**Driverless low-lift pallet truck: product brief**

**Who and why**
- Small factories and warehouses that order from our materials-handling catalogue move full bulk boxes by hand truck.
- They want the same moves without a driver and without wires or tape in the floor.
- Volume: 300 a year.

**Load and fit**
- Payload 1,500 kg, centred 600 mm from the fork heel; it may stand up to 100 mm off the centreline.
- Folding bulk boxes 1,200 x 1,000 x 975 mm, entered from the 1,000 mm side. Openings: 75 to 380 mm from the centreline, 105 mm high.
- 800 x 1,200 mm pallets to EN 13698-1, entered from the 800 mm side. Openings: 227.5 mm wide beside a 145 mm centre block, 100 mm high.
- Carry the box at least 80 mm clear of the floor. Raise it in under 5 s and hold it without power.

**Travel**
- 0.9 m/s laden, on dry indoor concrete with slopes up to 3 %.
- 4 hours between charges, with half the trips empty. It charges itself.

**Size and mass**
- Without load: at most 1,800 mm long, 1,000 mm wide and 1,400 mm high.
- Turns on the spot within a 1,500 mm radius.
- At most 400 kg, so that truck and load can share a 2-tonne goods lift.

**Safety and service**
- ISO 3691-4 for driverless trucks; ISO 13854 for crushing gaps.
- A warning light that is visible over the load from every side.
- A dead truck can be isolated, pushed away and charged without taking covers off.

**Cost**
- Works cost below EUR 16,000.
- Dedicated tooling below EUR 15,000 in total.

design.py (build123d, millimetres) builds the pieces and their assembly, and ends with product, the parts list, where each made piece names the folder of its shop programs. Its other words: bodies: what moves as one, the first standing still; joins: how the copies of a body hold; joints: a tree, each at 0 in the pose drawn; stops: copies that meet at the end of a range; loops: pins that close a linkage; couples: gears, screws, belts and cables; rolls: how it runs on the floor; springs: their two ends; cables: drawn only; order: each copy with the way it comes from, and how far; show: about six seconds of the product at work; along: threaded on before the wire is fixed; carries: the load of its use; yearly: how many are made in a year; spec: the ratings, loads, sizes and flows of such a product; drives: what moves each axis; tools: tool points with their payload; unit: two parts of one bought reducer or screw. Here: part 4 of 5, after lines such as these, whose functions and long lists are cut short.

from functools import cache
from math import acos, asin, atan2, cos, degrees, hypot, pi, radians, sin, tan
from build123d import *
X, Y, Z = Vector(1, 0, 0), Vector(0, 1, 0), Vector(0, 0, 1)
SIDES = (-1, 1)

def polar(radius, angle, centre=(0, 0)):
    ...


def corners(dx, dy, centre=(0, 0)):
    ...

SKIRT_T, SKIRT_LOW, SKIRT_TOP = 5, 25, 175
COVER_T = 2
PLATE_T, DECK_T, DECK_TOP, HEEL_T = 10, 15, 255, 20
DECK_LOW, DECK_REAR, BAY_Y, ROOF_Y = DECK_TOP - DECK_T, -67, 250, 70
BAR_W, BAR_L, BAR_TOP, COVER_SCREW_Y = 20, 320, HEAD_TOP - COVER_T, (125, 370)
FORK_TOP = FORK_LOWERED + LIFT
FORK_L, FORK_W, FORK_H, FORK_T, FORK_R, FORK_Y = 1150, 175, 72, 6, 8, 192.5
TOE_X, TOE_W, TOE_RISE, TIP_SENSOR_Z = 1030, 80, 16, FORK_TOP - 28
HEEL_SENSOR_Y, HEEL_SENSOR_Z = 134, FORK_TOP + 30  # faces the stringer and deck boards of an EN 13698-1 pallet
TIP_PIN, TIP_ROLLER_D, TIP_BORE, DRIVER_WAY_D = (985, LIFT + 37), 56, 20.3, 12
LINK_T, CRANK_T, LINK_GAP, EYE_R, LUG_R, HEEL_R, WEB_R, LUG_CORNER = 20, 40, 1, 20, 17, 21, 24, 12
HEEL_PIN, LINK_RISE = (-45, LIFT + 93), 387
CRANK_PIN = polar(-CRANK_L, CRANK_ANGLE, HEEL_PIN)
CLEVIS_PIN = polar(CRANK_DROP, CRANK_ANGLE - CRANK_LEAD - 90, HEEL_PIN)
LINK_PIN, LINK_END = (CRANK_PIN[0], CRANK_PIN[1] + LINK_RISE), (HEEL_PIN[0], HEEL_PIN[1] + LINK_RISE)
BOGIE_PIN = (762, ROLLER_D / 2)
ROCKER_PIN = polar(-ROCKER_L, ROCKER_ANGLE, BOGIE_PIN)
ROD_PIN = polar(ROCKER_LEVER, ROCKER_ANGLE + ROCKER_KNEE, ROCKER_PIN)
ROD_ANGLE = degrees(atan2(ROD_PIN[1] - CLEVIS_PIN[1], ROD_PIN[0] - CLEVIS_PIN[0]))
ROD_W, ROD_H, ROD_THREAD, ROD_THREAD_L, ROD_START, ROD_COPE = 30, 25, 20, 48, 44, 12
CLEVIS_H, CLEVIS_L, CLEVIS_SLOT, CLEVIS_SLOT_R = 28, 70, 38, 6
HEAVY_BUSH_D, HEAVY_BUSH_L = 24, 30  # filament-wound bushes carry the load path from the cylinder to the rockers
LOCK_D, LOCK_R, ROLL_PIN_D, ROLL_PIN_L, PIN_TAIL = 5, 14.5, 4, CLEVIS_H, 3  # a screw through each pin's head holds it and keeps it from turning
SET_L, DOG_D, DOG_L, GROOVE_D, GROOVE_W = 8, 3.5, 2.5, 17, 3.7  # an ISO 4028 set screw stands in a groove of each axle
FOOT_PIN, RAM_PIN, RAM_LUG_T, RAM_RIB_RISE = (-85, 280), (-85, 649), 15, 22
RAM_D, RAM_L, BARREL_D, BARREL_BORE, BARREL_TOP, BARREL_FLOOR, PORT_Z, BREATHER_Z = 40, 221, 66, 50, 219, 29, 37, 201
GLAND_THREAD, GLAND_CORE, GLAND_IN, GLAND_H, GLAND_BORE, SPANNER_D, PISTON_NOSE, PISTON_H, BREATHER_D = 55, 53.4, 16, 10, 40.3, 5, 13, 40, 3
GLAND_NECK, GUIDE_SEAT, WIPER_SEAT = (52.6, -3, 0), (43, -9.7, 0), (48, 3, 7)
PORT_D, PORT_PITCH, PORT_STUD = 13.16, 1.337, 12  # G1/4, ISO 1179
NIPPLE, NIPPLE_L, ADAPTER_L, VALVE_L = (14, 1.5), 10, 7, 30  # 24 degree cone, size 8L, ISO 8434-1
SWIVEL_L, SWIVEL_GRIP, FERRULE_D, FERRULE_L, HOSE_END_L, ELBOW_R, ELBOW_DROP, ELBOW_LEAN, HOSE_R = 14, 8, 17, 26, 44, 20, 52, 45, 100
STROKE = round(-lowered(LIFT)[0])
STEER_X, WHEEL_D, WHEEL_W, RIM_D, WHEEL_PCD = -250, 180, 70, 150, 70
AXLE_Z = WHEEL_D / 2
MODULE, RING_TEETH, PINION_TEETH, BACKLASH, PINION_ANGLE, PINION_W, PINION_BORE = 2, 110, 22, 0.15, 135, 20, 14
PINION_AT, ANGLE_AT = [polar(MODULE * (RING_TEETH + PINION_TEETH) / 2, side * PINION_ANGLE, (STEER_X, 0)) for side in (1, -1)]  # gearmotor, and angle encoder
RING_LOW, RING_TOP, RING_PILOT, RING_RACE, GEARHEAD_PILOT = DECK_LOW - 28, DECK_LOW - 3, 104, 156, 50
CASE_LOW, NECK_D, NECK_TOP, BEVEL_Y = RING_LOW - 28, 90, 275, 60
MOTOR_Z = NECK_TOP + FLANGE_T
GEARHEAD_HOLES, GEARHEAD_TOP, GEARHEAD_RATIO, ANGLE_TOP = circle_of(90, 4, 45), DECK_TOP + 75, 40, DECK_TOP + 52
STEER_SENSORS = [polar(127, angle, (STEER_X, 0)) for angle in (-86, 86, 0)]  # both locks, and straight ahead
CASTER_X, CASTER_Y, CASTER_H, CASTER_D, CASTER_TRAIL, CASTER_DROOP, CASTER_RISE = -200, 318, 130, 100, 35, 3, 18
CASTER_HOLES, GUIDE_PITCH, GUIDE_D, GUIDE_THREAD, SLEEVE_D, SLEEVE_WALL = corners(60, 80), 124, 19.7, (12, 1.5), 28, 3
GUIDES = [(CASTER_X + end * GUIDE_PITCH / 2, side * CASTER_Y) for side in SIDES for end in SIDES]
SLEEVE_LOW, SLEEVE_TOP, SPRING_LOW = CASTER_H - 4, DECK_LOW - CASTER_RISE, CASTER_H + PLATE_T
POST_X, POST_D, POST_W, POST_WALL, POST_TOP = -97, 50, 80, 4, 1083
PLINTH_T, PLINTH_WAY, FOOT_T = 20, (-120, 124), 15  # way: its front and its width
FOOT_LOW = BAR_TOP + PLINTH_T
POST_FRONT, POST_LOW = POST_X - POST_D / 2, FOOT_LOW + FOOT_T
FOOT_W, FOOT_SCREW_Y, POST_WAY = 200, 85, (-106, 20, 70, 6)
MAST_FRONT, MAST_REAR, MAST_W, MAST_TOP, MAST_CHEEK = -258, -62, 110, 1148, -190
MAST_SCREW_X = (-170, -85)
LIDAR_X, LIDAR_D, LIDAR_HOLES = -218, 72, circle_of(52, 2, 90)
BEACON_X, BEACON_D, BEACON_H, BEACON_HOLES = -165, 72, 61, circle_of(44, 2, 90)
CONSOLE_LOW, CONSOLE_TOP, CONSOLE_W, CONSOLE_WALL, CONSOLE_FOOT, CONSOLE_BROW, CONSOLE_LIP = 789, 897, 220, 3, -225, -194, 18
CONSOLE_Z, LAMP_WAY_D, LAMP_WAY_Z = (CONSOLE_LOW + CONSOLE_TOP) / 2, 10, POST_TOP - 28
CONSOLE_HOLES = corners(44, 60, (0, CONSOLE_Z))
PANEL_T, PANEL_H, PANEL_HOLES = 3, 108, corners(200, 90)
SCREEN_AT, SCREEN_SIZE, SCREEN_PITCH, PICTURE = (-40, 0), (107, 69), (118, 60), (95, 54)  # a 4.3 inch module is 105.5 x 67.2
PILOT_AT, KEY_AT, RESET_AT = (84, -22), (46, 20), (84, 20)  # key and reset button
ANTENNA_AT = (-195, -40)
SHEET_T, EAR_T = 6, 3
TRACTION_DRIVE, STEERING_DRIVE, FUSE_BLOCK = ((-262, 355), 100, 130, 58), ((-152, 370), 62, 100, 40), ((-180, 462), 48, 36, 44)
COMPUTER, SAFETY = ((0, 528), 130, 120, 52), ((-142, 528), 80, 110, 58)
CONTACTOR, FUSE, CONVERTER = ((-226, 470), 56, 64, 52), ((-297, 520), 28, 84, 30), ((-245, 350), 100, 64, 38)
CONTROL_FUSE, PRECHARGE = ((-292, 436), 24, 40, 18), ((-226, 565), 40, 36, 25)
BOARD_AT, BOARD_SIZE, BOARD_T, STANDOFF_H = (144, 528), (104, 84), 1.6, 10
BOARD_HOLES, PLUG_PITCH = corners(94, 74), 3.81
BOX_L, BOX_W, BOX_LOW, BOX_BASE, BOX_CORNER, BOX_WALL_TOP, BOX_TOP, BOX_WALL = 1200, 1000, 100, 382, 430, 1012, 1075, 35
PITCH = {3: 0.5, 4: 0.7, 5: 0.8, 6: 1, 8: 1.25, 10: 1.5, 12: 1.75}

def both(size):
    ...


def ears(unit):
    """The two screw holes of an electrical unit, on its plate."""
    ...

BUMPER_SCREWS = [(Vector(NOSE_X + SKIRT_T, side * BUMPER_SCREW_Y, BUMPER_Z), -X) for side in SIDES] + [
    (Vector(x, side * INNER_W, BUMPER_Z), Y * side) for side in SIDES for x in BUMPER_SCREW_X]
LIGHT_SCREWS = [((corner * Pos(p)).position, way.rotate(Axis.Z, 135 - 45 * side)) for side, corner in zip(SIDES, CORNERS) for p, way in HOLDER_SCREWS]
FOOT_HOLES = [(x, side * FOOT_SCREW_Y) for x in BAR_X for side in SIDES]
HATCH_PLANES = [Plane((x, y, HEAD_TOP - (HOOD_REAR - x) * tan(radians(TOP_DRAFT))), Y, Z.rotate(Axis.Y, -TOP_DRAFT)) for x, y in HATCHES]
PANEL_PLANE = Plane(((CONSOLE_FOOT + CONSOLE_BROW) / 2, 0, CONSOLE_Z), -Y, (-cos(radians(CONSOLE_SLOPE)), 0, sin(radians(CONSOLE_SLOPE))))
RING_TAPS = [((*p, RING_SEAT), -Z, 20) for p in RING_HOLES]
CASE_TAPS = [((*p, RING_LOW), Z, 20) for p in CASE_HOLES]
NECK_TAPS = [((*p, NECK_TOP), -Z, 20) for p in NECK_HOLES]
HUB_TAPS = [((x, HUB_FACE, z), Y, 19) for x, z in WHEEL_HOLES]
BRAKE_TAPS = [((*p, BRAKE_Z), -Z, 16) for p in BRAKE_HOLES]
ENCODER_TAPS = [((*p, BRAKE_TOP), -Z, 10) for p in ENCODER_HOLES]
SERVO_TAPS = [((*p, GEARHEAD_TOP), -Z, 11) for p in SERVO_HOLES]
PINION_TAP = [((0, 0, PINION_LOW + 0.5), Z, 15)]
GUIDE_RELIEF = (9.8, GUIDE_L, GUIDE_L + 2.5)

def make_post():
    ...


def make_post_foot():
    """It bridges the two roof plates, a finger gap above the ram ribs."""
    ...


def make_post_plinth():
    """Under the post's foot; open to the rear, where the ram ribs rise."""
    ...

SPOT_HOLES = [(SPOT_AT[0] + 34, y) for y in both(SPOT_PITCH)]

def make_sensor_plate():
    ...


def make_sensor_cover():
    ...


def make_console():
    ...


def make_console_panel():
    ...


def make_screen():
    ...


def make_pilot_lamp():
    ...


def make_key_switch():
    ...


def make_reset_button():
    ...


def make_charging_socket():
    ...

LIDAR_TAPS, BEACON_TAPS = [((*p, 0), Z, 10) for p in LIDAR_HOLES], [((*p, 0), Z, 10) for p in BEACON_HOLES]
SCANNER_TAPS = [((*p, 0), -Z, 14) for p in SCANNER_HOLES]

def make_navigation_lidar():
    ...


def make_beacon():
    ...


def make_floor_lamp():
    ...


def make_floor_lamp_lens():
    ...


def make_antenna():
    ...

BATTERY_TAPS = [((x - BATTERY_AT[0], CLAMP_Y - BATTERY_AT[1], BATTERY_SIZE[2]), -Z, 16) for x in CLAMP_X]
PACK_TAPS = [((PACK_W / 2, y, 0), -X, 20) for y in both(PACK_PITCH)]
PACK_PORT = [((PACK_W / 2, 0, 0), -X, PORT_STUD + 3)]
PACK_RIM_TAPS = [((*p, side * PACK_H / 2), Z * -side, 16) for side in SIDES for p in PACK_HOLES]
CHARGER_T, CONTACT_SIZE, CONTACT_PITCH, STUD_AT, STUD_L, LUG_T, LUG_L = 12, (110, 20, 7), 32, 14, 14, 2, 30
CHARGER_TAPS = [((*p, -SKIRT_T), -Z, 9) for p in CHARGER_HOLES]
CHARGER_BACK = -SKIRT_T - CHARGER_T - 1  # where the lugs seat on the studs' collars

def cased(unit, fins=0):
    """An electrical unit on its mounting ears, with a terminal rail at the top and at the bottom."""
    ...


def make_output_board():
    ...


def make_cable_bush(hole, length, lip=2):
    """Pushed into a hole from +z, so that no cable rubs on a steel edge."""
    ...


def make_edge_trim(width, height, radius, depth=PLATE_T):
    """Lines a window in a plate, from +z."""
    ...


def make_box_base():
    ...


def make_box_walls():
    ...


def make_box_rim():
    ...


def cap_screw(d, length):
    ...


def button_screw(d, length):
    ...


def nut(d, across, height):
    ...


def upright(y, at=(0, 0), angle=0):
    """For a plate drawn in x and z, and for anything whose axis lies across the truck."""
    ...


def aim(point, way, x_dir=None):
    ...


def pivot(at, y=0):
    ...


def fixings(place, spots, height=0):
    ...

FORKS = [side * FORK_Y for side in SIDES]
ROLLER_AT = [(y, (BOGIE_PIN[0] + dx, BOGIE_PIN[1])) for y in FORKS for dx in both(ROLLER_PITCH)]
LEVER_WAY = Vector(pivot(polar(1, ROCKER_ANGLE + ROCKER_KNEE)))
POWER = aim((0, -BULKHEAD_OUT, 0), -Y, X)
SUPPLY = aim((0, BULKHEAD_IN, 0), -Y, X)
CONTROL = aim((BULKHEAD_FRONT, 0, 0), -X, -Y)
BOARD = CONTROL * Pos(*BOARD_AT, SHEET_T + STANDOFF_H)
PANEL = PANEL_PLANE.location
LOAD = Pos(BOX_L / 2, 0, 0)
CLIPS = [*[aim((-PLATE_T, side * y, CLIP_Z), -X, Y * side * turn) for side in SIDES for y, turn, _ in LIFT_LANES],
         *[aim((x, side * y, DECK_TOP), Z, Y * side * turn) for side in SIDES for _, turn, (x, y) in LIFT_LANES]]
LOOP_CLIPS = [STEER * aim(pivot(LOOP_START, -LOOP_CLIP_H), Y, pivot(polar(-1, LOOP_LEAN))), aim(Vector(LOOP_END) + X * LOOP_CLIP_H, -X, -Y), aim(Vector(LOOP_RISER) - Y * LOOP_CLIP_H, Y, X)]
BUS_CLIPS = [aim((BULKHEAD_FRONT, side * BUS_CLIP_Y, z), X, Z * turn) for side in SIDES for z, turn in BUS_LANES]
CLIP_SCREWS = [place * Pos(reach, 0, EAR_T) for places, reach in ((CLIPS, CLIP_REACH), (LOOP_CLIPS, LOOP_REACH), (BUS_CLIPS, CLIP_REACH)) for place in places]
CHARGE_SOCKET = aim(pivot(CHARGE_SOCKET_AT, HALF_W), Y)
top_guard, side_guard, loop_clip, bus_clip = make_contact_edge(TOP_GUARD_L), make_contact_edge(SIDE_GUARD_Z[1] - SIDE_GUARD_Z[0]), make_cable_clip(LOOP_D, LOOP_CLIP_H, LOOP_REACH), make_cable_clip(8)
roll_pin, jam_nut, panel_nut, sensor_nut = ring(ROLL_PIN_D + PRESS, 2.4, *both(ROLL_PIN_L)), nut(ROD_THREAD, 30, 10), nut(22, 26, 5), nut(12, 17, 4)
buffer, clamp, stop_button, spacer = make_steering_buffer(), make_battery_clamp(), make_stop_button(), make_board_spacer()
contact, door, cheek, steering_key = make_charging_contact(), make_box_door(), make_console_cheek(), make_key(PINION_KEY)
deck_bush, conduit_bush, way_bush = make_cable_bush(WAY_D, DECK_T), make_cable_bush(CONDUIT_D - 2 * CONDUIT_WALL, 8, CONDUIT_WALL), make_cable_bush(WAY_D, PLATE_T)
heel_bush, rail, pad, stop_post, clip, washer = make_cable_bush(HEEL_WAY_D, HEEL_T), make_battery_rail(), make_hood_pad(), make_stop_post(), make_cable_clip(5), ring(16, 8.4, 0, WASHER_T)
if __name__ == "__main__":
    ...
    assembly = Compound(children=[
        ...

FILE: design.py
        CONTROL * Pos(*SAFETY[0], SHEET_T) * cased(SAFETY, 2),  # Safety controller-1
        SUPPLY * Pos(*CONTACTOR[0]) * cased(CONTACTOR),  # Main contactor-1
        SUPPLY * Pos(*FUSE[0]) * cased(FUSE),  # Main fuse-1
        SUPPLY * Pos(*CONVERTER[0]) * cased(CONVERTER, 8),  # Converter-1
        SUPPLY * Pos(*CONTROL_FUSE[0]) * cased(CONTROL_FUSE),  # Control fuse-1
        SUPPLY * Pos(*PRECHARGE[0]) * cased(PRECHARGE),  # Precharge relay-1
        *[spot * cap_screw(4, 8) for place, units, base in ((POWER, (TRACTION_DRIVE, STEERING_DRIVE, FUSE_BLOCK), SHEET_T), (CONTROL, (COMPUTER, SAFETY), SHEET_T), (SUPPLY, (CONTACTOR, FUSE, CONVERTER, CONTROL_FUSE, PRECHARGE), 0))
          for unit in units for spot in fixings(place, ears(unit), base + EAR_T)],  # Unit screw
        BOARD * make_output_board(),  # Output board-1
        *[spot * spacer for spot in fixings(BOARD, BOARD_HOLES, -STANDOFF_H)],  # Board spacer
        *[spot * cap_screw(3, 6) for spot in fixings(BOARD, BOARD_HOLES, BOARD_T)],  # Board screw
        *[place * clip for place in CLIPS],  # Cable clip
        *[place * loop_clip for place in LOOP_CLIPS],  # Loop clip
        *[place * bus_clip for place in BUS_CLIPS],  # Battery lead clip

        *[place * cap_screw(4, 8) for place in CLIP_SCREWS],  # Clip screw

        make_post(),  # Post-1
        aim((POST_FRONT, 0, LAMP_WAY_Z), -X) * make_cable_bush(LAMP_WAY_D, POST_WALL),  # Post bush-1
        aim((POST_FRONT, 0, CONSOLE_Z), -X) * way_bush,  # Way bush-5
        Pos(0, 0, BAR_TOP) * make_post_plinth(),  # Post plinth-1
        Pos(0, 0, FOOT_LOW) * make_post_foot(),  # Post foot-1
        aim((POST_WAY[0], 0, FOOT_LOW), -Z, X) * make_edge_trim(*POST_WAY[1:], FOOT_T),  # Foot trim-1
        Pos(0, 0, POST_TOP) * make_sensor_plate(),  # Sensor plate-1
        *[Pos(*p, POST_LOW) * cap_screw(8, 50) for p in FOOT_HOLES],  # Post screw
        Pos(LIDAR_X, 0, POST_TOP + PLATE_T) * make_navigation_lidar(),  # Navigation lidar-1
        *[aim((LIDAR_X + x, y, POST_TOP), -Z) * cap_screw(4, 16) for x, y in LIDAR_HOLES],  # Lidar screw
        make_sensor_cover(),  # Sensor cover-1
        *[aim((x, side * MAST_W / 2, POST_TOP + PLATE_T / 2), Y * side) * button_screw(4, 8) for side in SIDES for x in MAST_SCREW_X],  # Sensor cover screw
        Pos(BEACON_X, 0, MAST_TOP) * make_beacon(),  # Beacon-1
        *[aim((BEACON_X + x, y, MAST_TOP - COVER_T), -Z) * cap_screw(4, 8) for x, y in BEACON_HOLES],  # Beacon screw
        make_floor_lamp(),  # Floor lamp-1
        make_floor_lamp_lens(),  # Floor lamp lens-1
        *[aim((*p, POST_TOP - EAR_T), -Z) * cap_screw(5, 12) for p in SPOT_HOLES],  # Lamp screw
        make_console(),  # Console-1
        *[upright(y) * cheek for y in both(CONSOLE_W - CONSOLE_WALL)],  # Console cheek
        *[aim((POST_FRONT - CONSOLE_WALL, y, z), -X) * cap_screw(4, 8) for y, z in CONSOLE_HOLES],  # Console screw
        Pos(*ANTENNA_AT, CONSOLE_LOW) * make_antenna(),  # Antenna-1
        Pos(*ANTENNA_AT, CONSOLE_LOW + CONSOLE_WALL) * nut(10, 16, 5),  # Antenna nut-1
        PANEL * make_console_panel(),  # Console panel-1
        *[spot * button_screw(3, 6) for spot in fixings(PANEL, PANEL_HOLES, PANEL_T)],  # Panel screw
        PANEL * Pos(*SCREEN_AT, PANEL_T) * make_screen(),  # Screen-1
        *[spot * cap_screw(3, 6) for spot in fixings(PANEL, corners(*SCREEN_PITCH, SCREEN_AT), PANEL_T + EAR_T)],  # Screen screw
        PANEL * Pos(*PILOT_AT, PANEL_T) * make_pilot_lamp(),  # Pilot lamp-1
        PANEL * Pos(*KEY_AT, PANEL_T) * make_key_switch(),  # Key switch-1
        PANEL * Pos(*RESET_AT, PANEL_T) * make_reset_button(),  # Reset button-1
        *[spot * panel_nut for spot in fixings(PANEL, (PILOT_AT, KEY_AT, RESET_AT), -5)],  # Panel nut
        CHARGE_SOCKET * make_charging_socket(),  # Charging socket-1
        CHARGE_SOCKET * Pos(0, 0, -SKIRT_T - 5) * panel_nut,  # Panel nut-8

        LOAD * make_box_base(),  # Box base-1
        LOAD * make_box_walls(),  # Box walls-1
        LOAD * make_box_rim(),  # Box rim-1
        *[LOAD * Rot(0, 0, turn) * Pos(0, -BOX_W / 2) * door for turn in (0, 180)],  # Box door
    ])


# Product

def n(name, *numbers):
    return [f"{name}-{k}" for k in numbers or (1,)]


def every(name, last, first=1):
    return n(name, *range(first, last + 1))


def made(name, material, finish, **more):
    return {name: {"folder": name.lower().replace(" ", "_"), "material": material, "finish": finish, **more}}


def bought(what, finish, grams, material="steel", **more):
    return {"bought": what, "finish": finish, "grams": grams, "material": material, **more}


def thread(d, start, way, length, pitch=None, male=False):
    return {"male": male, "d": d, "pitch": pitch or PITCH[d], "from": tuple(Vector(start)), "to": tuple(Vector(start) + way * length)}


def tapped(d, spots, pitch=None):
    return [thread(d, *spot, pitch) for spot in spots]


def weld(first, *others):
    return [[first, other, "weld"] for other in others]


def joined(kind, these, those):
    return [[a, b, kind] for a, b in zip(these, those)]


def hinge(name, on, moves, at, axis, **more):
    return {"name": name, "type": "hinge", "on": on, "moves": moves, "at": tuple(at), "axis": tuple(axis), **more}


def put(names, *moves, **more):
    """A step of assembly; the moves lead from the pieces' place outward."""
    names = names if isinstance(names, list) else [names if names[0] == "@" else names + "-1"]
    if len(moves) > 1:
        return {"put": names, "path": [tuple(move) for move in moves], **more}
    return {"put": names, **({"from": tuple(moves[0].normalized()), "travel": round(moves[0].length)} if moves else {}), **more}


def group(name, *steps):
    return {"group": name, "steps": list(steps)}


S235, S355, DC01, C45, CRMO, ALU = "mild steel S235", "structural steel S355", "steel DC01", "steel C45", "alloy steel 42CrMo4", "aluminium 5052-H32"
GREY, BLACK, YELLOW = "#3a3c42 paint", "#1c1c1e paint", "#d9a90f"
HANDS = ("left", "right")
GEARBOX = "upright wheel gearbox 27:1, helical and spiral bevel"
MOTOR = "servo motor 48 V 1.5 kW 4.8 N m 3000 rpm"
SERVO, PLANETARY = "servo motor 48 V 200 W 0.64 N m 3000 rpm with absolute encoder", "planetary gearbox 40:1"
POWER_PACK = "hydraulic gear pump 3.5 L/min 125 bar on a block with check, relief and 24 V lowering valve, pressure-compensated flow regulator 3.5 L/min and pressure switch"
SLEWING_RING = "slewing bearing with outer gear, module 2, 110 teeth, sealed"
CASTER = "swivel castor 100 x 40, polyurethane, 300 kg"
BRAKE, ENCODER = "spring-applied brake 24 V 16 N m with hand release", "hollow-shaft safety encoder 2500 lines, two outputs"
ROLLER, CHARGING_PLATE = "pallet truck load roller 80 x 70, Vulkollan on steel, 550 kg", "charging plate 48 V 60 A, two poles with M8 studs"
BOX = "folding bulk box 1200 x 1000 x 975"
ANGLE_ENCODER = "multi-turn absolute safety encoder 24 V 2 W, two channels, with bearing flange and keyed shaft"
PANEL_THREAD = [thread(22, (0, 0, 0), -Z, 18, 1.5, True)]
SENSOR_THREAD = [thread(12, (0, 0, 0), Z, 45, 1, True)]
# Screws go in with medium thread lock; those that touch ABS or polycarbonate have a nylon patch instead.
SCREWS = {
    "ISO7380 M5x16": ("Hood screw",), "ISO7380 M4x30": ("Scanner screw",), "ISO4026 M4x20": ("Levelling screw",), "ISO4762 M8x50": ("Post screw",),
    "ISO7380 M5x12": ("Cover screw", "Bumper screw", "Charger screw", "Lock screw"), "ISO7380 M5x8": ("Light screw",), "ISO7380 M4x8": ("Sensor cover screw",), "ISO7380 M3x6": ("Panel screw",),
    "ISO4762 M3x6": ("Board screw", "Screen screw"), "ISO4762 M4x8": ("Encoder screw", "Unit screw", "Beacon screw", "Console screw", "Clip screw"), "ISO4762 M4x16": ("Lidar screw", "Servo screw"),
    "ISO4762 M5x12": ("Pinion screw", "Plate screw", "Lamp screw"), "ISO4762 M5x55": ("Brake screw",), "ISO4762 M6x20": ("Gearhead screw", "Pump screw"),
    "ISO4762 M8x16": ("Caster screw", "Clamp screw"), "ISO7089 M8": ("Clamp washer",), "ISO4762 M8x20": ("Bracket screw", "Flange screw"), "ISO4762 M8x30": ("Ring screw", "Motor screw"),
    "ISO4762 M8x45": ("Case screw",), "ISO4762 M10x20": ("Pack screw",), "ISO4762 M10x30": ("Wheel bolt",), "ISO4762 M12x55": ("Stop screw",), "ISO4035 M20x1.5": ("Jam nut",), "ISO4035 M10": ("Antenna nut",), "ISO4032 M8": ("Terminal nut",),
    "BEARING 6204": ("Bearing inner ring", "Bearing outer ring")}

pieces = {name: {"bought": size} for size, names in SCREWS.items() for name in names}
for names, material, finish in (
        (("Web", "Left bulkhead", "Right bulkhead", "Link lug", "Cylinder lug", "Deck beam", "Roof plate", "Back plate", "Fork", "Fork bar", "Axle lug", "Side rib", "Ram rib", "Tip lug"), S355, GREY),
        (("Skirt", "Rear wall", "Scanner shelf", "Cover bar", "Battery rail", "Loop anchor", "Conduit", "Stand seat"), S235, GREY),
        (("Bell crank", "Torsion tube", "Guide link", "Rod eye", "Rocker plate", "Rocker boss", "Rocker tube", "Bogie plate", "Caster carrier", "Guide sleeve"), S355, BLACK),
        (("Post", "Post foot", "Post plinth", "Sensor plate"), S235, BLACK), (("Light holder", "Battery clamp", "Pack bracket", "Sensor bracket", "Loop bracket", "Stop post"), S235, "zinc steel"),
        (("Pivot pin", "Crank pin", "Clevis pin", "Cylinder pin", "Rocker axle", "Eye pin", "Trunnion"), CRMO, "steel"), (("Roller axle",), C45, "steel"), (("Power plate", "Control plate"), ALU, "aluminium")):
    for name in names:
        pieces |= made(name, material, finish)
pieces |= {
    **made("Deck", S355, GREY, threads=[thread(GUIDE_THREAD[0], (*p, 0), Z, DECK_T, GUIDE_THREAD[1]) for p in GUIDES] + [thread(12, (*p, 0), Z, DECK_T, 1) for p in STEER_SENSORS]),
    **made("Heel beam", S355, GREY, threads=[thread(12, (side * HEEL_SENSOR_Y, HEEL_SENSOR_Z, 0), Z, HEEL_T, 1) for side in SIDES]),
    **made("Toe", S235, GREY, threads=[thread(12, (FORK_L, 0, TIP_SENSOR_Z), -X, FORK_T, 1)]),
    **made("Hood", "ABS", YELLOW + " plastic"), **made("Top cover", DC01, GREY), **made("Sensor cover", DC01, "#2a2b2e paint"),
    **made("Light lens", "acrylic", "white plastic"), **made("Console", DC01, BLACK), **made("Console cheek", DC01, BLACK), **made("Console panel", ALU, BLACK),
    **made("Clevis", C45, "zinc steel", threads=[thread(ROD_THREAD, (CLEVIS_L, 0, 0), -X, CLEVIS_L - CLEVIS_SLOT, 1.5)]),
    **made("Push rod", S355, BLACK, threads=[thread(ROD_THREAD, (0, 0, 0), Z, ROD_THREAD_L - 4, 1.5, True)]),
    **made("Tip roller", "acetal (POM)", "white plastic"),
    **made("Cylinder barrel", C45, BLACK, threads=[thread(GLAND_THREAD, (0, 0, BARREL_TOP), -Z, GLAND_IN + 0.5, 1.5)]),
    **made("Cylinder gland", C45, "zinc steel", threads=[thread(GLAND_THREAD, (0, 0, -GLAND_IN), Z, GLAND_IN + GLAND_NECK[1], 1.5, True)]),
    **made("Piston rod", C45, "chrome"), **made("Motor flange", "aluminium 6061-T6", "aluminium"), **made("Steering pinion", CRMO, "blackened steel"),
    **made("Steering buffer", "rubber NBR", "black rubber"), **made("Caster spring", "spring steel", "steel"),
    **made("Guide bolt", CRMO, "zinc steel", threads=[thread(GUIDE_THREAD[0], (0, 0, GUIDE_RELIEF[2]), Z, 12, GUIDE_THREAD[1], True)]), **made("Output board", "FR4", "green"),
    **{name: bought("PTFE-lined bronze bush 20 x 23 x 20", "bronze", 15, "phosphor bronze") for name in ("Link bush", "Sleeve bush")},
    "Bogie bush": bought("PTFE-lined bronze bush 20 x 23 x 10", "bronze", 8, "phosphor bronze"),
    **{name: bought(f"filament-wound dry bush 20 x 24 x {length}, 140 MPa in motion", "#33322c plastic", grams, "phenolic laminate")
       for name, length, grams in (("Crank bush", CRANK_T, 11), ("Eye bush", HEAVY_BUSH_L, 8), ("Rocker bush", HEAVY_BUSH_L, 8), ("Cylinder bush", HEAVY_BUSH_L, 8))},
    "Link spacer": bought("spacer ring 20.3 x 30 x 10", "black plastic", 4, "PA6"), "Hood washer": bought("large washer ISO 7093 M5", "zinc steel", 1.5),
    "Roller hub": bought(ROLLER, "steel", 900), "Roller tyre": bought(ROLLER, "#4a1216 plastic", 150, "TPU"), "Roller washer": bought("support washer DIN 988 S 20 x 28 x 2", "steel", 5),
    "Set screw": bought("set screw ISO 4028 M5 x 8, dog point", "blackened steel", 1, threads=[thread(LOCK_D, (0, 0, SET_L), -Z, SET_L - DOG_L - 0.75, male=True)]),
    "Roll pin": bought("spring pin ISO 8752 4 x 28", "blackened steel", 2, "spring steel"),
    "Motor key": bought("parallel key DIN 6885 6 x 6 x 22", "steel", 6), "Steering key": bought("parallel key DIN 6885 5 x 5 x 16", "steel", 3),
    "Pinion washer": bought("shaft end washer 5.5 x 22 x 2", "zinc steel", 6),
    "Rod guide ring": bought("split guide ring 40 x 43 x 9.5, bronze-filled", "brown plastic", 7, "PTFE", flexible=True), "Piston guide ring": bought("split guide ring 47 x 50 x 9.5, bronze-filled", "brown plastic", 8, "PTFE", flexible=True),
    "Piston seal": bought("U-cup piston seal 50 x 42 x 5.5", "blue rubber", 4, "rubber NBR"), "Wiper": bought("wiper seal 40 x 48 x 3.5", "black rubber", 2, "rubber NBR"),
    **{name: bought(what + " G1/4 to 8L with captive NBR face seal, ISO 1179-2", "zinc steel", grams, threads=[thread(PORT_D, (0, 0, 0), -Z, PORT_STUD, PORT_PITCH, True), thread(NIPPLE[0], (0, 0, length), Z, NIPPLE_L, NIPPLE[1], True)])
       for name, what, length, grams in (("Hose fitting", "stud fitting", ADAPTER_L, 35), ("Burst valve", "hose-burst valve, shutting at 6 L/min,", VALVE_L, 80))},
    **{name: bought(what + " DN6 with swivel nut 8L and O-ring", "zinc steel", grams, threads=[thread(NIPPLE[0], (0, 0, 0), Z, SWIVEL_GRIP, NIPPLE[1])])
       for name, what, grams in (("Hose end", "straight hose end", 55), ("Hose elbow", "swept 90 degree hose end", 80))},
    "Pump block": bought(POWER_PACK, "aluminium", 3400, "aluminium", threads=tapped(10, PACK_TAPS) + tapped(6, PACK_RIM_TAPS) + tapped(PORT_D, PACK_PORT, PORT_PITCH)),
    "Pump motor": bought("pump motor 48 V 0.8 kW with start relay", BLACK, 5600), "Oil tank": bought("oil tank 1 L with filler and breather", "#e6e2d2 plastic", 1000, "HDPE"),
    "Slewing inner ring": bought(SLEWING_RING, "steel", 2700, threads=tapped(8, RING_TAPS)), "Slewing gear ring": bought(SLEWING_RING, "steel", 3200, threads=tapped(8, CASE_TAPS)),
    "Gearbox case": bought(GEARBOX, "#56606a paint", 13000, "cast iron", threads=tapped(8, NECK_TAPS)), "Gearbox input": bought(GEARBOX, "steel", 230),
    "Gearbox bevel shaft": bought(GEARBOX, "steel", 1050), "Gearbox output": bought(GEARBOX, "steel", 2700, threads=tapped(10, HUB_TAPS)),
    "Drive wheel": bought("drive wheel 180 x 70, polyurethane on iron", "#56606a paint", 3400, "cast iron"), "Drive tyre": bought("drive wheel 180 x 70, polyurethane on iron", "#a8321e rubber", 650, "TPU"),
    "Traction stator": bought(MOTOR, BLACK, 6500, threads=tapped(5, BRAKE_TAPS)), "Traction rotor": bought(MOTOR, "steel", 2900),
    "Brake magnet": bought(BRAKE, "zinc steel", 2100, threads=tapped(4, ENCODER_TAPS)), "Brake disc": bought(BRAKE, "dark grey plastic", 200),
    "Encoder housing": bought(ENCODER, "black plastic", 160, "aluminium"), "Encoder disc": bought(ENCODER, "steel", 30),
    "Steering stator": bought(SERVO, BLACK, 800), "Steering rotor": bought(SERVO, "steel", 330),
    "Angle encoder": bought(ANGLE_ENCODER, "aluminium", 480, "aluminium"), "Angle encoder shaft": bought(ANGLE_ENCODER, "steel", 190, threads=tapped(5, PINION_TAP)),
    "Gearhead case": bought(PLANETARY, "steel", 1300, threads=tapped(4, SERVO_TAPS)), "Gearhead input": bought(PLANETARY, "steel", 80), "Gearhead output": bought(PLANETARY, "steel", 220, threads=tapped(5, PINION_TAP)),
    "Deck bush": bought("cable bush 24 x 15", "black plastic", 3, "PA6"), "Heel bush": bought("cable bush 14 x 20", "black plastic", 2, "PA6"), "Conduit bush": bought("cable bush 9 x 8", "black plastic", 1, "PA6"), "Post bush": bought("cable bush 10 x 4", "black plastic", 1, "PA6"),
    "Way bush": bought("cable bush 24 x 10", "black plastic", 2, "PA6"), "Cable clip": bought("cable clip 5", "black plastic", 1, "PA6"), "Battery lead clip": bought("cable clip 8", "black plastic", 2, "PA6"),
    "Loop clip": bought("cable clip 19", "black plastic", 4, "PA6"), **made("Hatch", "rubber EPDM", "black rubber"),
    **{name: bought(f"safety contact edge 15 x 14 x {length}, four-wire, self-adhesive", "black rubber", grams, "rubber EPDM") for name, length, grams in (("Top contact edge", 200, 30), ("Side contact edge", 500, 75))},
    **{name: bought("self-adhesive edge trim, cut to length", "black rubber", 5, "rubber EPDM") for name in ("Bulkhead trim", "Window trim", "Foot trim")},
    "Hood pad": bought("rubber buffer 25 x 17 with M6 stud", "black rubber", 18, "rubber NR", threads=[thread(6, (0, 0, 0), -Z, PLATE_T, male=True)]),
    "Caster plate": bought(CASTER, "zinc steel", 550), "Caster fork": bought(CASTER, "zinc steel", 900), "Caster wheel": bought(CASTER, "#a8321e rubber", 1000, "TPU"),
    "Battery": bought("LiFePO4 battery 48 V 40 Ah with protection, thermistor, charge gauge on CAN and two switched charging ports", "#27406e paint", 26000, threads=tapped(8, BATTERY_TAPS)),
    "Battery plug": bought("keyed battery plug 48 V 160 A with charging and data contacts, touch-proof", "#c0281e plastic", 260, "PA6"),
    "Traction drive": bought("servo drive 48 V 50 A, 120 A peak, with 24 V logic supply and safe torque off", "aluminium", 1000, "aluminium"),
    "Steering drive": bought("servo drive 48 V 10 A, 20 A peak, with 24 V logic supply and safe torque off", "aluminium", 350, "aluminium"),
    "Computer": bought("navigation computer 24 V 20 W with inertial sensor, WLAN, CAN and inputs", "#30343a paint", 1100, "aluminium"),
    "Safety controller": bought("two-channel safety controller 24 V 5 W with speed and angle monitor and two-pole 2 A outputs", "yellow plastic", 400, "PC"),
    "Main contactor": bought("contactor 48 V 150 A with mirror contact, coil 24 V", "black plastic", 450, "PA6"), "Main fuse": bought("fuse 125 A 80 V in covered holder", "dark red plastic", 120, "PA6"),
    "Fuse block": bought("covered fuse block 58 V with fuses 40 A and 15 A", "black plastic", 70, "PA6"), "Control fuse": bought("fuse 10 A 58 V in covered holder", "black plastic", 25, "PA6"),
    "Precharge relay": bought("precharge relay 58 V 5 A with resistor 47 ohm 25 W, coil 24 V", "black plastic", 70, "PA6"),
    "Converter": bought("isolated converter 48 V to 24 V 200 W, fused", "aluminium", 450, "aluminium"),
    "Board spacer": bought("hexagon spacer M3 x 10, male and female", "brass", 2, "brass", threads=[thread(3, (0, 0, 0), -Z, SHEET_T, male=True), thread(3, (0, 0, STANDOFF_H), -Z, 7)]),
    "Charging plate": bought(CHARGING_PLATE, "black plastic", 200, "PA6", threads=tapped(5, CHARGER_TAPS)),
    "Charging contact": bought(CHARGING_PLATE, "copper", 155, "copper", threads=[thread(8, (STUD_AT, 0, CHARGER_BACK), -Z, STUD_L, male=True)]),
    "Cable lug": bought("tinned tube cable lug 16 mm2 M8", "zinc steel", 9, "copper"),
    "Bumper": bought("safety contact edge 38 x 28 on aluminium rail", "black rubber", 1500, "rubber EPDM", threads=tapped(5, [(p + way * SKIRT_T, way, 10) for p, way in BUMPER_SCREWS])),
    "Safety scanner": bought("safety laser scanner 24 V 4 W", "#8a7420 plastic", 450, "PC", threads=tapped(4, SCANNER_TAPS)),
    "Navigation lidar": bought("navigation lidar 24 V 5 W, 30 m", "#26272b plastic", 300, "PC", threads=tapped(4, LIDAR_TAPS)),
    "Beacon": bought("LED beacon 24 V 3 W, red", "#c01428 plastic", 130, "PC", threads=tapped(4, BEACON_TAPS)),
    "Floor lamp": bought("LED floor spot lamp 24 V 9 W, red", BLACK, 180, "aluminium"), "Floor lamp lens": bought("LED floor spot lamp 24 V 9 W, red", "#d01818 plastic", 30, "PC"),
    "Light strip": bought("flexible LED strip 24 V 4 W, white, self-adhesive", "white plastic", 15, "silicone"),
    "Screen": bought("open-frame touch panel 4.3 inch 24 V 4 W", "#10141c plastic", 220, "ABS"),
    "Pilot lamp": bought("dome pilot lamp 22 mm 24 V 0.5 W, green", "#3fe08a plastic", 35, "PC", threads=PANEL_THREAD),
    "Key switch": bought("key switch 22 mm, off, manual, automatic", "chrome", 50, "zinc", threads=PANEL_THREAD),
    "Reset button": bought("push button 22 mm, one make contact", "#2a56b8 plastic", 30, "PA6", threads=PANEL_THREAD),
    "Stop button": bought("emergency stop button 22 mm, two break contacts", "#b01818 plastic", 45, "PA6", threads=PANEL_THREAD),
    "Pendant socket": bought("panel socket 22 mm, six poles", "black plastic", 25, "PA6", threads=PANEL_THREAD),
    "Charging socket": bought("touch-proof charging socket 22 mm 58 V 15 A", "black plastic", 30, "PA6", threads=PANEL_THREAD),
    "Speaker": bought("voice sounder 22 mm 24 V 2 W", "black plastic", 35, "ABS", threads=PANEL_THREAD),
    "Panel nut": bought("panel nut M22 x 1.5", "black plastic", 2, "PA6", threads=[thread(22, (0, 0, 0), Z, 5, 1.5)]),
    "Sensor nut": bought("lock nut M12 x 1", "nickel", 3, "brass", threads=[thread(12, (0, 0, 0), Z, 4, 1)]),
    "Antenna": bought("WLAN stub antenna, M10 stud", "#4a4c50 plastic", 20, "ABS", threads=[thread(10, (0, 0, 0), Z, 14, male=True)]),
    "Tip sensor": bought("photoelectric sensor M12 24 V", "nickel", 25, "brass", threads=SENSOR_THREAD), "Heel sensor": bought("photoelectric sensor M12 24 V with background suppression, 1 to 50 mm", "nickel", 25, "brass", threads=SENSOR_THREAD),
    "Steering sensor": bought("inductive sensor M12 24 V", "nickel", 25, "brass", threads=SENSOR_THREAD), "Lift sensor": bought("inductive sensor M12 24 V, range 6 mm", "nickel", 25, "brass", threads=SENSOR_THREAD),
    **{name: bought(BOX, finish + " plastic", grams, "HDPE", prop=True) for name, finish, grams in (("Box base", "#141416", 20000), ("Box walls", "#8d9298", 26000), ("Box rim", "#18181a", 3000), ("Box door", "#2a2a78", 3000))},
}

FORK_WELDMENT = [*n("Back plate"), *n("Heel beam"), *every("Fork", 2), *every("Toe", 2), *every("Fork bar", 4), *every("Axle lug", 4), *every("Side rib", 4), *every("Ram rib", 2), *every("Tip lug", 4), *every("Conduit", 2)]
GLAND_SET = [*n("Cylinder gland"), *n("Rod guide ring"), *n("Wiper")]
BOX_SET = [*n("Box base"), *n("Box walls"), *n("Box rim"), *every("Box door", 2)]
bodies = {
    "chassis": ["Deck-1"],
    "steering head": [*n("Slewing gear ring"), *n("Gearbox case"), *every("Case screw", 6), *n("Motor flange"), *every("Flange screw", 4), *n("Traction stator"), *every("Motor screw", 4),
                      *n("Brake magnet"), *every("Brake screw", 3), *n("Encoder housing"), *every("Encoder screw", 2), *n("Loop bracket"), *n("Loop clip"), *n("Clip screw", 9)],
    "wheel": [*n("Gearbox output"), *n("Drive wheel"), *n("Drive tyre"), *every("Wheel bolt", 5)],
    "bevel shaft": n("Gearbox bevel shaft"),
    "rotor": [*n("Gearbox input"), *n("Traction rotor"), *n("Motor key"), *n("Brake disc"), *n("Encoder disc")],
    "servo rotor": [*n("Steering rotor"), *n("Gearhead input"), *n("Steering key", 2)],
    "pinion": [*n("Gearhead output"), *n("Steering key"), *n("Steering pinion"), *n("Pinion washer"), *n("Pinion screw")],
    "angle pinion": [*n("Angle encoder shaft"), *n("Steering key", 3), *n("Steering pinion", 2), *n("Pinion washer", 2), *n("Pinion screw", 2)],
    "crank shaft": [*every("Bell crank", 2), *n("Torsion tube"), *every("Crank bush", 6)],
    "fork frame": [*FORK_WELDMENT, *every("Conduit bush", 4), *every("Heel bush", 2), *every("Tip sensor", 2), *every("Heel sensor", 2), *every("Sensor nut", 4),
                   *every("Rocker axle", 2), *every("Crank pin", 6, 3), *n("Pivot pin", 3, 4), *n("Cylinder pin", 2), *n("Lock screw", 3, 4, 5, 6, 9, 10, 12), *every("Set screw", 2),
                   *every("Link spacer", 4), *every("Cable clip", 4), *every("Clip screw", 4)],
    "barrel": [*n("Cylinder barrel"), *GLAND_SET, *n("Cylinder bush"), *n("Burst valve"), *n("Hose end")],
    "ram": [*n("Piston rod"), *n("Piston seal"), *n("Piston guide ring"), *n("Cylinder bush", 2)],
    "load": BOX_SET,
}
joints = [
    hinge("steering", "chassis", "steering head", (STEER_X, 0, RING_TOP), Z, range=[-90, 90]),  # the buffers stand 3 degrees further on
    hinge("drive", "steering head", "wheel", (STEER_X, 0, AXLE_Z), Y),
    hinge("bevel shaft", "steering head", "bevel shaft", (STEER_X, BEVEL_Y, CASE_LOW), Z),
    hinge("traction rotor", "steering head", "rotor", (STEER_X, 0, MOTOR_Z), Z),
    hinge("steering pinion", "chassis", "pinion", (*PINION_AT, DECK_TOP), Z),
    hinge("angle pinion", "chassis", "angle pinion", (*ANGLE_AT, DECK_TOP), Z),
    hinge("steering rotor", "chassis", "servo rotor", (*PINION_AT, GEARHEAD_TOP), Z),
    hinge("cylinder foot", "chassis", "barrel", pivot(FOOT_PIN), Y),
    {"name": "lift", "type": "slide", "on": "barrel", "moves": "ram", "at": pivot((FOOT_PIN[0], FOOT_PIN[1] + BARREL_TOP)), "axis": tuple(Z), "range": [-STROKE, 0]},
    hinge("crank", "chassis", "crank shaft", pivot(CRANK_PIN), Y),
    hinge("heel", "crank shaft", "fork frame", pivot(HEEL_PIN), Y),
    # The box only lies on the forks, and is set down on the floor before the truck drives out
    {"name": "load", "type": "slide", "on": "fork frame", "moves": "load", "at": (BOX_L / 2, 0, FORK_TOP), "axis": tuple(X), "range": [0, 1400], "comes_out": True, "lifts_off": True},
]
loops = [{"between": ["ram", "fork frame"], "at": pivot(RAM_PIN), "axis": tuple(Y)}]
joins = [
    *weld("Deck-1", "Skirt-1", "Deck beam-1", *every("Battery rail", 2), *every("Web", 4), "Left bulkhead-1", "Right bulkhead-1", *every("Cylinder lug", 2), *every("Rear wall", 2)),  # MAG fillet welds
    *weld("Skirt-1", *every("Web", 4), *every("Rear wall", 2), *every("Scanner shelf", 2), *every("Roof plate", 2)),
    *weld("Roof plate-1", "Left bulkhead-1", "Link lug-1", *every("Cover bar", 2)), *weld("Roof plate-2", "Right bulkhead-1", "Link lug-2", *every("Cover bar", 4, 3)),
    *weld("Heel beam-1", "Back plate-1", *every("Fork", 2), *every("Side rib", 4), *every("Ram rib", 2)), *weld("Back plate-1", *every("Side rib", 4), *every("Ram rib", 2)),
    *weld("Torsion tube-1", *every("Bell crank", 2)), *weld("Post-1", "Post foot-1", "Sensor plate-1"), *weld("Console-1", *every("Console cheek", 2)), *weld("Left bulkhead-1", "Loop anchor-1"),
    *weld("Stand seat-1", *n("Web", 1, 2)), *weld("Stand seat-2", *n("Web", 3, 4)),
    *joined("glue", every("Light strip", 2), every("Light holder", 2)), *joined("glue", every("Light lens", 2), every("Light strip", 2)),
    ["Bulkhead trim-1", "Right bulkhead-1", "glue"], ["Window trim-1", "Left bulkhead-1", "glue"], ["Foot trim-1", "Post foot-1", "glue"],
    *joined("glue", [*every("Top contact edge", 3), *every("Side contact edge", 2)], [*n("Cover bar", 2, 4), "Post foot-1", *every("Rear wall", 2)]),
    *joined("press", every("Roll pin", 2), every("Clevis pin", 2)), *joined("press", every("Steering buffer", 2), every("Stop post", 2)),
    *joined("press", every("Cylinder bush", 2), ["Cylinder barrel-1", "Piston rod-1"]),
    *joined("weld", every("Guide sleeve", 4), n("Caster carrier", 1, 1, 2, 2)), *joined("press", every("Sleeve bush", 8), n("Guide sleeve", 1, 1, 2, 2, 3, 3, 4, 4)),
    # The cable bushes hold in their holes by small ribs, and the battery plug by its sprung contacts
    *joined("press", [*every("Deck bush", 3), *every("Conduit bush", 4), *every("Heel bush", 2), *every("Way bush", 5), "Post bush-1", "Battery plug-1"],
            [*n("Deck", 1, 1, 1), *n("Conduit", 1, 1, 2, 2), *n("Heel beam", 1, 1), *every("Web", 4), *n("Post", 1, 1), "Battery-1"]),
    *joined("glue", every("Hatch", 2), n("Hood", 1, 1)),
    # The brake disc slides on a splined hub, the encoder has a clamping ring, and the floor lamp is sold with its lens in place
    ["Brake disc-1", "Traction rotor-1", "press"], ["Encoder disc-1", "Traction rotor-1", "press"], ["Floor lamp lens-1", "Floor lamp-1", "glue"],
]
stops = [{"joint": "lift", "at": 0, "between": ["Piston rod-1", "Cylinder gland-1"]}, {"joint": "lift", "at": -STROKE, "between": ["Piston rod-1", "Cylinder barrel-1"]}]
springs, wheels, fork_steps, bogie_steps, caster_steps = [], [["drive", "Drive tyre-1"]], [], [], []
for k, (hand, side, y) in enumerate(zip(HANDS, SIDES, FORKS), 1):
    pair, out = (2 * k - 1, 2 * k), Y * side
    bearings = lambda ring_name, r: n(f"Bearing {ring_name} ring", 2 * r - 1, 2 * r)
    caster_set = [*n("Caster plate", k), *n("Caster fork", k), *n("Caster wheel", k)]
    set_screws = every("Set screw", 4 * k + 2, 4 * k - 1)
    caster_screws = every("Caster screw", 4 * k, 4 * k - 3)
    bodies |= {
        f"{hand} guide link": [*n("Guide link", k), *n("Link bush", *pair)],
        f"{hand} rod": [*n("Push rod", k), *n("Clevis", k), *n("Jam nut", k), *n("Rod eye", k), *n("Eye bush", *pair), *n("Clevis pin", k), *n("Roll pin", k)],
        f"{hand} rocker": [*n("Rocker plate", *pair), *n("Rocker boss", *pair), *n("Rocker tube", k), *n("Rocker bush", *pair), *n("Bogie bush", *pair), *n("Eye pin", k), *n("Set screw", 10 + k)],
        f"{hand} bogie": [*n("Bogie plate", *pair), *n("Trunnion", *pair), *n("Roller axle", *pair), *bearings("inner", pair[0]), *bearings("inner", pair[1]),
                          *every("Roller washer", 4 * k, 4 * k - 3), *set_screws],
        f"{hand} tip roller": n("Tip roller", k),
        f"{hand} caster carrier": [*n("Caster carrier", k), *n("Guide sleeve", *pair), *every("Sleeve bush", 4 * k, 4 * k - 3), *n("Caster plate", k), *caster_screws],
        f"{hand} caster fork": n("Caster fork", k),
        f"{hand} caster wheel": n("Caster wheel", k),
    }
    joints += [
        hinge(f"{hand} guide link", "chassis", f"{hand} guide link", pivot(LINK_PIN, y), Y),
        hinge(f"{hand} rod", "crank shaft", f"{hand} rod", pivot(CLEVIS_PIN, y), Y),
        hinge(f"{hand} rocker", "fork frame", f"{hand} rocker", pivot(ROCKER_PIN, y), Y),
        hinge(f"{hand} bogie", f"{hand} rocker", f"{hand} bogie", pivot(BOGIE_PIN, y), Y, range=[-5, 65], holds_by="load"),  # it swings freely, and the floor keeps it level
        hinge(f"{hand} tip roller", "fork frame", f"{hand} tip roller", pivot(TIP_PIN, y), Y),
        {"name": f"{hand} caster spring", "type": "slide", "on": "chassis", "moves": f"{hand} caster carrier", "at": (CASTER_X, side * CASTER_Y, SPRING_LOW), "axis": tuple(Z),
         "range": [-CASTER_DROOP, CASTER_RISE]},  # it droops where the floor dips
        hinge(f"{hand} caster swivel", f"{hand} caster carrier", f"{hand} caster fork", (CASTER_X, side * CASTER_Y, CASTER_H - 12), Z),
        hinge(f"{hand} caster wheel", f"{hand} caster fork", f"{hand} caster wheel", (CASTER_X + CASTER_TRAIL, side * CASTER_Y, CASTER_D / 2), Y),
    ]
    loops += [{"between": [f"{hand} guide link", "fork frame"], "at": pivot(LINK_END, y), "axis": tuple(Y)}, {"between": [f"{hand} rod", f"{hand} rocker"], "at": pivot(ROD_PIN, y), "axis": tuple(Y)}]
    stops += [{"joint": f"{hand} caster spring", "at": -CASTER_DROOP, "between": [f"Guide sleeve-{2 * k}", f"Guide bolt-{2 * k}"]},
              {"joint": f"{hand} caster spring", "at": CASTER_RISE, "between": [f"Guide sleeve-{2 * k}", "Deck-1"]}]
    springs += [{"copy": f"Caster spring-{s}", "from": ["chassis", (*GUIDES[s - 1], DECK_LOW)], "to": [f"{hand} caster carrier", (*GUIDES[s - 1], SPRING_LOW)]} for s in pair]
    wheels += [[f"{hand} caster wheel", f"Caster wheel-{k}"]]
    joins += [
        *weld(f"Fork-{k}", f"Toe-{k}", f"Conduit-{k}", *n("Fork bar", *pair), *n("Axle lug", *pair), *n("Tip lug", *pair)),
        *weld(f"Rocker tube-{k}", *n("Rocker plate", *pair)), *joined("weld", n("Rocker boss", *pair), n("Rocker plate", *pair)), *weld(f"Push rod-{k}", f"Rod eye-{k}"),
        *joined("press", every("Crank bush", 3 * k, 3 * k - 2), n("Bell crank", k) * 3), *joined("press", n("Link bush", *pair), n("Guide link", k) * 2),
        *[join for bushes, seats in (("Rocker bush", "Rocker plate"), ("Rocker bush", "Rocker boss"), ("Bogie bush", "Rocker plate"), ("Trunnion", "Bogie plate")) for join in joined("press", n(bushes, *pair), n(seats, *pair))],
        *joined("press", n("Eye bush", *pair), n("Rod eye", k) * 2),
    ]
    for r, end in zip(pair, ("front", "rear")):
        name = f"{hand} {end} roller"
        bodies[name] = [*n("Roller hub", r), *n("Roller tyre", r), *bearings("outer", r)]
        joints += [hinge(name, f"{hand} bogie", name, pivot(ROLLER_AT[r - 1][1], y), Y)]
        wheels += [[name, f"Roller tyre-{r}"]]
        joins += joined("press", bearings("outer", r), n("Roller hub", r) * 2)
        near, far = zip(bearings("inner", r), bearings("outer", r))
        bogie_steps += [group(name, put([f"Roller hub-{r}", f"Roller tyre-{r}"]), put(list(near), -Y * 30), put(list(far), Y * 30)),
                        group(f"bogie plate {r}", put(n("Bogie plate", r)), put(n("Trunnion", r), Y * (30 if r % 2 else -30)))]
    bogie_steps += [
        group(f"{hand} rod", put(n("Push rod", k)), put(n("Rod eye", k), X * 40), put(n("Eye bush", pair[0]), -Y * 40), put(n("Eye bush", pair[1]), Y * 40),
              put(n("Jam nut", k), Vector(pivot(polar(-60, ROD_ANGLE)))), put(n("Clevis", k), Vector(pivot(polar(-50, ROD_ANGLE))))),
        group(f"{hand} rocker", put(n("Rocker tube", k)), *[step for r, way in zip(pair, (-Y, Y)) for step in (
                  group(f"rocker plate {r}", put(n("Rocker plate", r)), put(n("Rocker boss", r), -way * 30)), put(f"@rocker plate {r}", way * 30))],
              *[put([f"Rocker bush-{r}", f"Bogie bush-{r}"], way * 40) for r, way in zip(pair, (-Y, Y))],
              put(f"@bogie plate {pair[0]}", Y * 16, -Z * 60), put(f"@bogie plate {pair[1]}", -Y * 16, -Z * 60), put(f"@{hand} front roller", -Z * 90), put(f"@{hand} rear roller", -Z * 90),
              put(every("Roller washer", 4 * k, 4 * k - 3), -Z * 60), put(n("Roller axle", *pair), Y * 110), put(set_screws, -Z * 40),
              put(f"@{hand} rod", Z * 100), put(n("Eye pin", k), Y * 130), put(n("Set screw", 10 + k), LEVER_WAY * 30)),
        group(f"{hand} guide link", put(n("Guide link", k)), put(n("Link bush", *pair), Y * 30)),
    ]
    fork_steps += [
        put(n("Conduit bush", pair[0]), -X * 12, -Z * 120), put(n("Conduit bush", pair[1]), X * 12, -Z * 120), put(n("Heel bush", k), -X * 80),
        put(n("Tip roller", k), -Z * 200), put(n("Pivot pin", 2 + k), out * 54, -Z * 200), put(n("Lock screw", 8 + k), out * 90),
        put(n("Tip sensor", k), X * 70), put(n("Sensor nut", k), -X * 55, -Z * 120),
    ]
    caster_steps += [
        group(f"{hand} caster", put(n("Caster carrier", k)), put(n("Guide sleeve", *pair), Z * 30), put(n("Sleeve bush", 4 * k - 3, 4 * k - 1), -Z * 30), put(n("Sleeve bush", 4 * k - 2, 4 * k), Z * 30),
              put(n("Caster spring", *pair), Z * 110), put(caster_set, -Z * 30), put(caster_screws, -Z * 150)),
        put(f"@{hand} caster", -Z * 260), put(n("Guide bolt", *pair), -Z * 280),
    ]


def pinned(name, first, screw, head=1):
    """A pin goes in on each side, and a screw through its head locks it."""
    return [put(n(piece, k), Y * side * head * 70) for piece, start in ((name, first), ("Lock screw", screw)) for k, side in enumerate(SIDES, start)]


UP_PANEL, UP_HATCH = PANEL_PLANE.z_dir, HATCH_PLANES[0].z_dir
order = [
    put("Deck"), put([*every("Web", 4), "Deck beam-1"], -Z * 30), put(every("Stand seat", 2), -Z * 30), put([*every("Cylinder lug", 2), *every("Battery rail", 2)], Z * 30), put(["Left bulkhead-1", "Right bulkhead-1"], Z * 50), put("Loop anchor", Y * 30),
    *[step for k in (1, 2) for step in (group(f"roof {k}", put(n("Roof plate", k)), put(n("Link lug", k), -Z * 30), put(n("Cover bar", 2 * k - 1, 2 * k), Z * 30)), put(f"@roof {k}", Z * 150))],
    # The pivots are reamed here, while each pair of plates is still open to its own side
    put("Skirt", -Z * 700), put(every("Scanner shelf", 2), Z * 10, -X * 250), put(every("Rear wall", 2), X * 40),
    put(every("Steering sensor", 3), Z * 450), put(every("Sensor nut", 7, 5), Z * 450),

    group("crank shaft", put("Torsion tube"), put("Bell crank", -Y * 30), put(n("Bell crank", 2), Y * 30), put(every("Crank bush", 3), -Y * 50), put(every("Crank bush", 6, 4), Y * 50)),
    *bogie_steps,
    group("linkage", put("@crank shaft"), put("@left rocker", X * 80), put("@right rocker", X * 80),
          put("Clevis pin", -Y * 70), put(n("Clevis pin", 2), Y * 70), put(every("Roll pin", 2), Vector(pivot(polar(40, ROD_ANGLE - 90))))),
    group("gland", put("Cylinder gland"), put("Rod guide ring", -Z * 30), put("Wiper", Z * 30)),
    group("piston", put("Piston rod"), put(["Piston guide ring-1", "Piston seal-1"], -Z * 40), put("@gland", Z * 200), put(n("Cylinder bush", 2), Y * 60)),
    group("cylinder", put("Cylinder barrel"), put("Cylinder bush", Y * 60), put("@piston", Z * 80), put("Burst valve", -Y * 30), put("Hose end", -Y * 30)),

    put("@cylinder", X * 150), put("Cylinder pin", Y * 90), put(n("Lock screw", 11), Y * 90),
    group("fork frame",
          put("Heel beam"), put("Back plate", Z * 30), put(every("Side rib", 4), -X * 30), put(every("Ram rib", 2), -X * 30),
          *[step for k in (1, 2) for step in (group(f"fork {k}", put(n("Fork", k)), put(n("Fork bar", 2 * k - 1, 2 * k), -Z * 80), put(n("Axle lug", 2 * k - 1, 2 * k), -Z * 80), put(n("Tip lug", 2 * k - 1, 2 * k), -Z * 80), put(n("Toe", k), -Z * 80),
                                                    put(n("Conduit", k), -X * 1000)), put(f"@fork {k}", X * 40))],
          *fork_steps, put(every("Heel sensor", 2), X * 70), put(n("Sensor nut", 3, 4), -X * 110), put(every("Cable clip", 4), -X * 110), put(every("Clip screw", 4), -X * 110),
          put("@linkage", -Z * 200), put("Rocker axle", -Y * 220), put(n("Rocker axle", 2), Y * 220), put(every("Set screw", 2), -Z * 200), *pinned("Crank pin", 3, 3),
          put("@left guide link", -X * 80), put("@right guide link", -X * 80), put(every("Link spacer", 4), Z * 60), *pinned("Crank pin", 5, 5, -1)),
    put("@fork frame", X * 200), *pinned("Crank pin", 1, 1), *pinned("Pivot pin", 1, 7),
    put(n("Cylinder pin", 2), Y * 78, Z * 100), put(n("Lock screw", 12), Y * 90),

    put(every("Deck bush", 3), Z * 40), put(n("Way bush", 1, 3), -Y * 20, -Z * 140), put(n("Way bush", 2, 4), Y * 20, -Z * 140), put("Bulkhead trim", -Y * 20, -X * 200), put("Window trim", Y * 20, -X * 200),
    put(every("Cable clip", 8, 5), Z * 450), put(every("Clip screw", 8, 5), Z * 450),
    put(n("Loop clip", 2), -X * 60), put(n("Clip screw", 10), -X * 60), put(n("Loop clip", 3), Y * 60), put(n("Clip screw", 11), Y * 60),
    put(["Main contactor-1", "Main fuse-1", "Converter-1", "Control fuse-1", "Precharge relay-1"], -Y * 60, -X * 300), put(every("Unit screw", 20, 11), -Y * 60),
    group("drive unit", put([*n("Gearbox case"), *n("Gearbox input"), *n("Gearbox bevel shaft"), *n("Gearbox output")]), put(["Slewing inner ring-1", "Slewing gear ring-1"], Z * 90), put(every("Case screw", 6), -Z * 220),
          put(["Drive wheel-1", "Drive tyre-1"], -Y * 160), put(every("Wheel bolt", 5), -Y * 160)),
    put("@drive unit", -Z * 300), put(every("Ring screw", 8), Z * 450),
    *[group(name, put(unit), put(n("Steering key", key), Vector(polar(80, angle))), put(n("Steering pinion", k), -Z * 40), put(n("Pinion washer", k), -Z * 20), put(n("Pinion screw", k), -Z * 30))
      for name, k, key, angle, unit in (("gearhead", 1, 1, PINION_ANGLE + 180 / PINION_TEETH, ["Gearhead case-1", "Gearhead input-1", "Gearhead output-1"]),
                                        ("angle encoder", 2, 3, -PINION_ANGLE, ["Angle encoder-1", "Angle encoder shaft-1"]))],
    group("servo", put(["Steering stator-1", "Steering rotor-1"]), put(n("Steering key", 2), -Y * 60)),
    put("@gearhead", Z * 480), put("@angle encoder", Z * 480), put(every("Gearhead screw", 8), Z * 450), put("@servo", Z * 400), put(every("Servo screw", 4), Z * 400),
    put("Motor flange", Z * 420), put(every("Flange screw", 4), Z * 420),
    group("motor", put(["Traction stator-1", "Traction rotor-1"]), put("Motor key", X * 100), put(["Brake magnet-1", "Brake disc-1"], Z * 80), put("Loop bracket", Z * 80), put(every("Brake screw", 3), Z * 80),
          put(["Encoder housing-1", "Encoder disc-1"], Z * 40), put(every("Encoder screw", 2), Z * 60), put("Loop clip", Y * 80), put(n("Clip screw", 9), Y * 80)),
    put("@motor", Z * 55, -Y * 20, -X * 300), put(every("Motor screw", 4), Z * 420),
    *[step for k in (1, 2) for step in (group(f"stop {k}", put(n("Stop post", k)), put(n("Steering buffer", k), Z * 50)), put(f"@stop {k}", -Z * 260))],
    put(every("Stop screw", 2), -Z * 280),

    *[group(f"light {k}", put(n("Light holder", k)), put(n("Light strip", k), Vector(-30, side * 30))) for k, side in enumerate(SIDES, 1)],
    *[put(f"@light {k}", Vector(20, -side * 20), -Z * 140) for k, side in enumerate(SIDES, 1)],
    *[put(n("Light lens", k), Vector(-30, side * 30)) for k, side in enumerate(SIDES, 1)],
    *[put(n("Light screw", k), -way * 20, -Z * 120) for k, (_, way) in enumerate(LIGHT_SCREWS, 1)],
    put("Bumper", -X * 450), *[put(n("Bumper screw", k), -way * 20, -Z * 60) for k, (_, way) in enumerate(BUMPER_SCREWS, 1)],
    group("charging plate", put(["Charging plate-1", *every("Charging contact", 2)]), put(every("Cable lug", 2), X * 30), put(every("Terminal nut", 2), X * 30)),
    put("@charging plate", X * 8, -Z * 180), put(every("Charger screw", 4), -X * 60),
    put(every("Safety scanner", 2), -Z * 230), put([*every("Scanner screw", 6), *every("Levelling screw", 6)], Z * 520),
    *caster_steps,

    group("power plate", put("Power plate"), put(["Traction drive-1", "Steering drive-1", "Fuse block-1"], -Y * 80), put(every("Unit screw", 6), -Y * 80)),
    put("@power plate", -Y * 10, -X * 350), put(every("Plate screw", 4), -Y * 80),
    group("lift sensors", put("Sensor bracket"), put(every("Lift sensor", 2), -Y * 60), put(n("Sensor nut", 8, 9), Y * 20), put(n("Sensor nut", 10, 11), -Y * 60)),
    put("@lift sensors", -Y * 80, -X * 350), put(n("Plate screw", 9, 10), -Y * 80),
    put("Charging socket", Y * 50), put(n("Panel nut", 8), -Y * 40),
    group("power pack", put("Pump block"), put("Pump motor", Z * 30), put("Oil tank", -Z * 130), put(every("Pump screw", 4), -Z * 160), put(every("Pump screw", 8, 5), Z * 180),
          put("Pack bracket", X * 30), put(every("Pack screw", 2), X * 60), put("Hose fitting", X * 60), put("Hose elbow", X * 20)),
    put("@power pack", -X * 330), put(every("Bracket screw", 2), Z * 40),
    put("Battery", Z * 3, -X * 400), put(every("Battery clamp", 2), Z * 2, Y * 220), put(n("Battery clamp", 3), Z * 5, -X * 150), put("Battery plug", Z * 90),
    *[step for name in ("Clamp washer", "Clamp screw") for step in (put(n(name, 1, 3), Z * 90), put(n(name, 2, 4), Y * 230), put(n(name, 5), Z * 450))],
    group("control plate", put("Control plate"), put(["Computer-1", "Safety controller-1"], -X * 30), put(every("Unit screw", 10, 7), -X * 80),
          put(every("Board spacer", 4), -X * 80), put("Output board", -X * 80), put(every("Board screw", 4), -X * 80), put(every("Battery lead clip", 4), X * 30), put(every("Clip screw", 15, 12), X * 30)),
    put("@control plate", -X * 120), put(every("Plate screw", 8, 5), -X * 120),

    group("sensor cover", put("Sensor cover"), put("Beacon", Z * 30), put(every("Beacon screw", 2), -Z * 90)),
    group("panel", put("Console panel"), put(["Screen-1", "Pilot lamp-1", "Key switch-1", "Reset button-1"], UP_PANEL * 60), put(every("Screen screw", 4), UP_PANEL * 20), put(every("Panel nut", 7, 5), UP_PANEL * -50)),
    group("console", put("Console"), put("Console cheek", -Y * 20), put(n("Console cheek", 2), Y * 20), put("Antenna", -Z * 30), put("Antenna nut", Z * 40, -X * 80)),
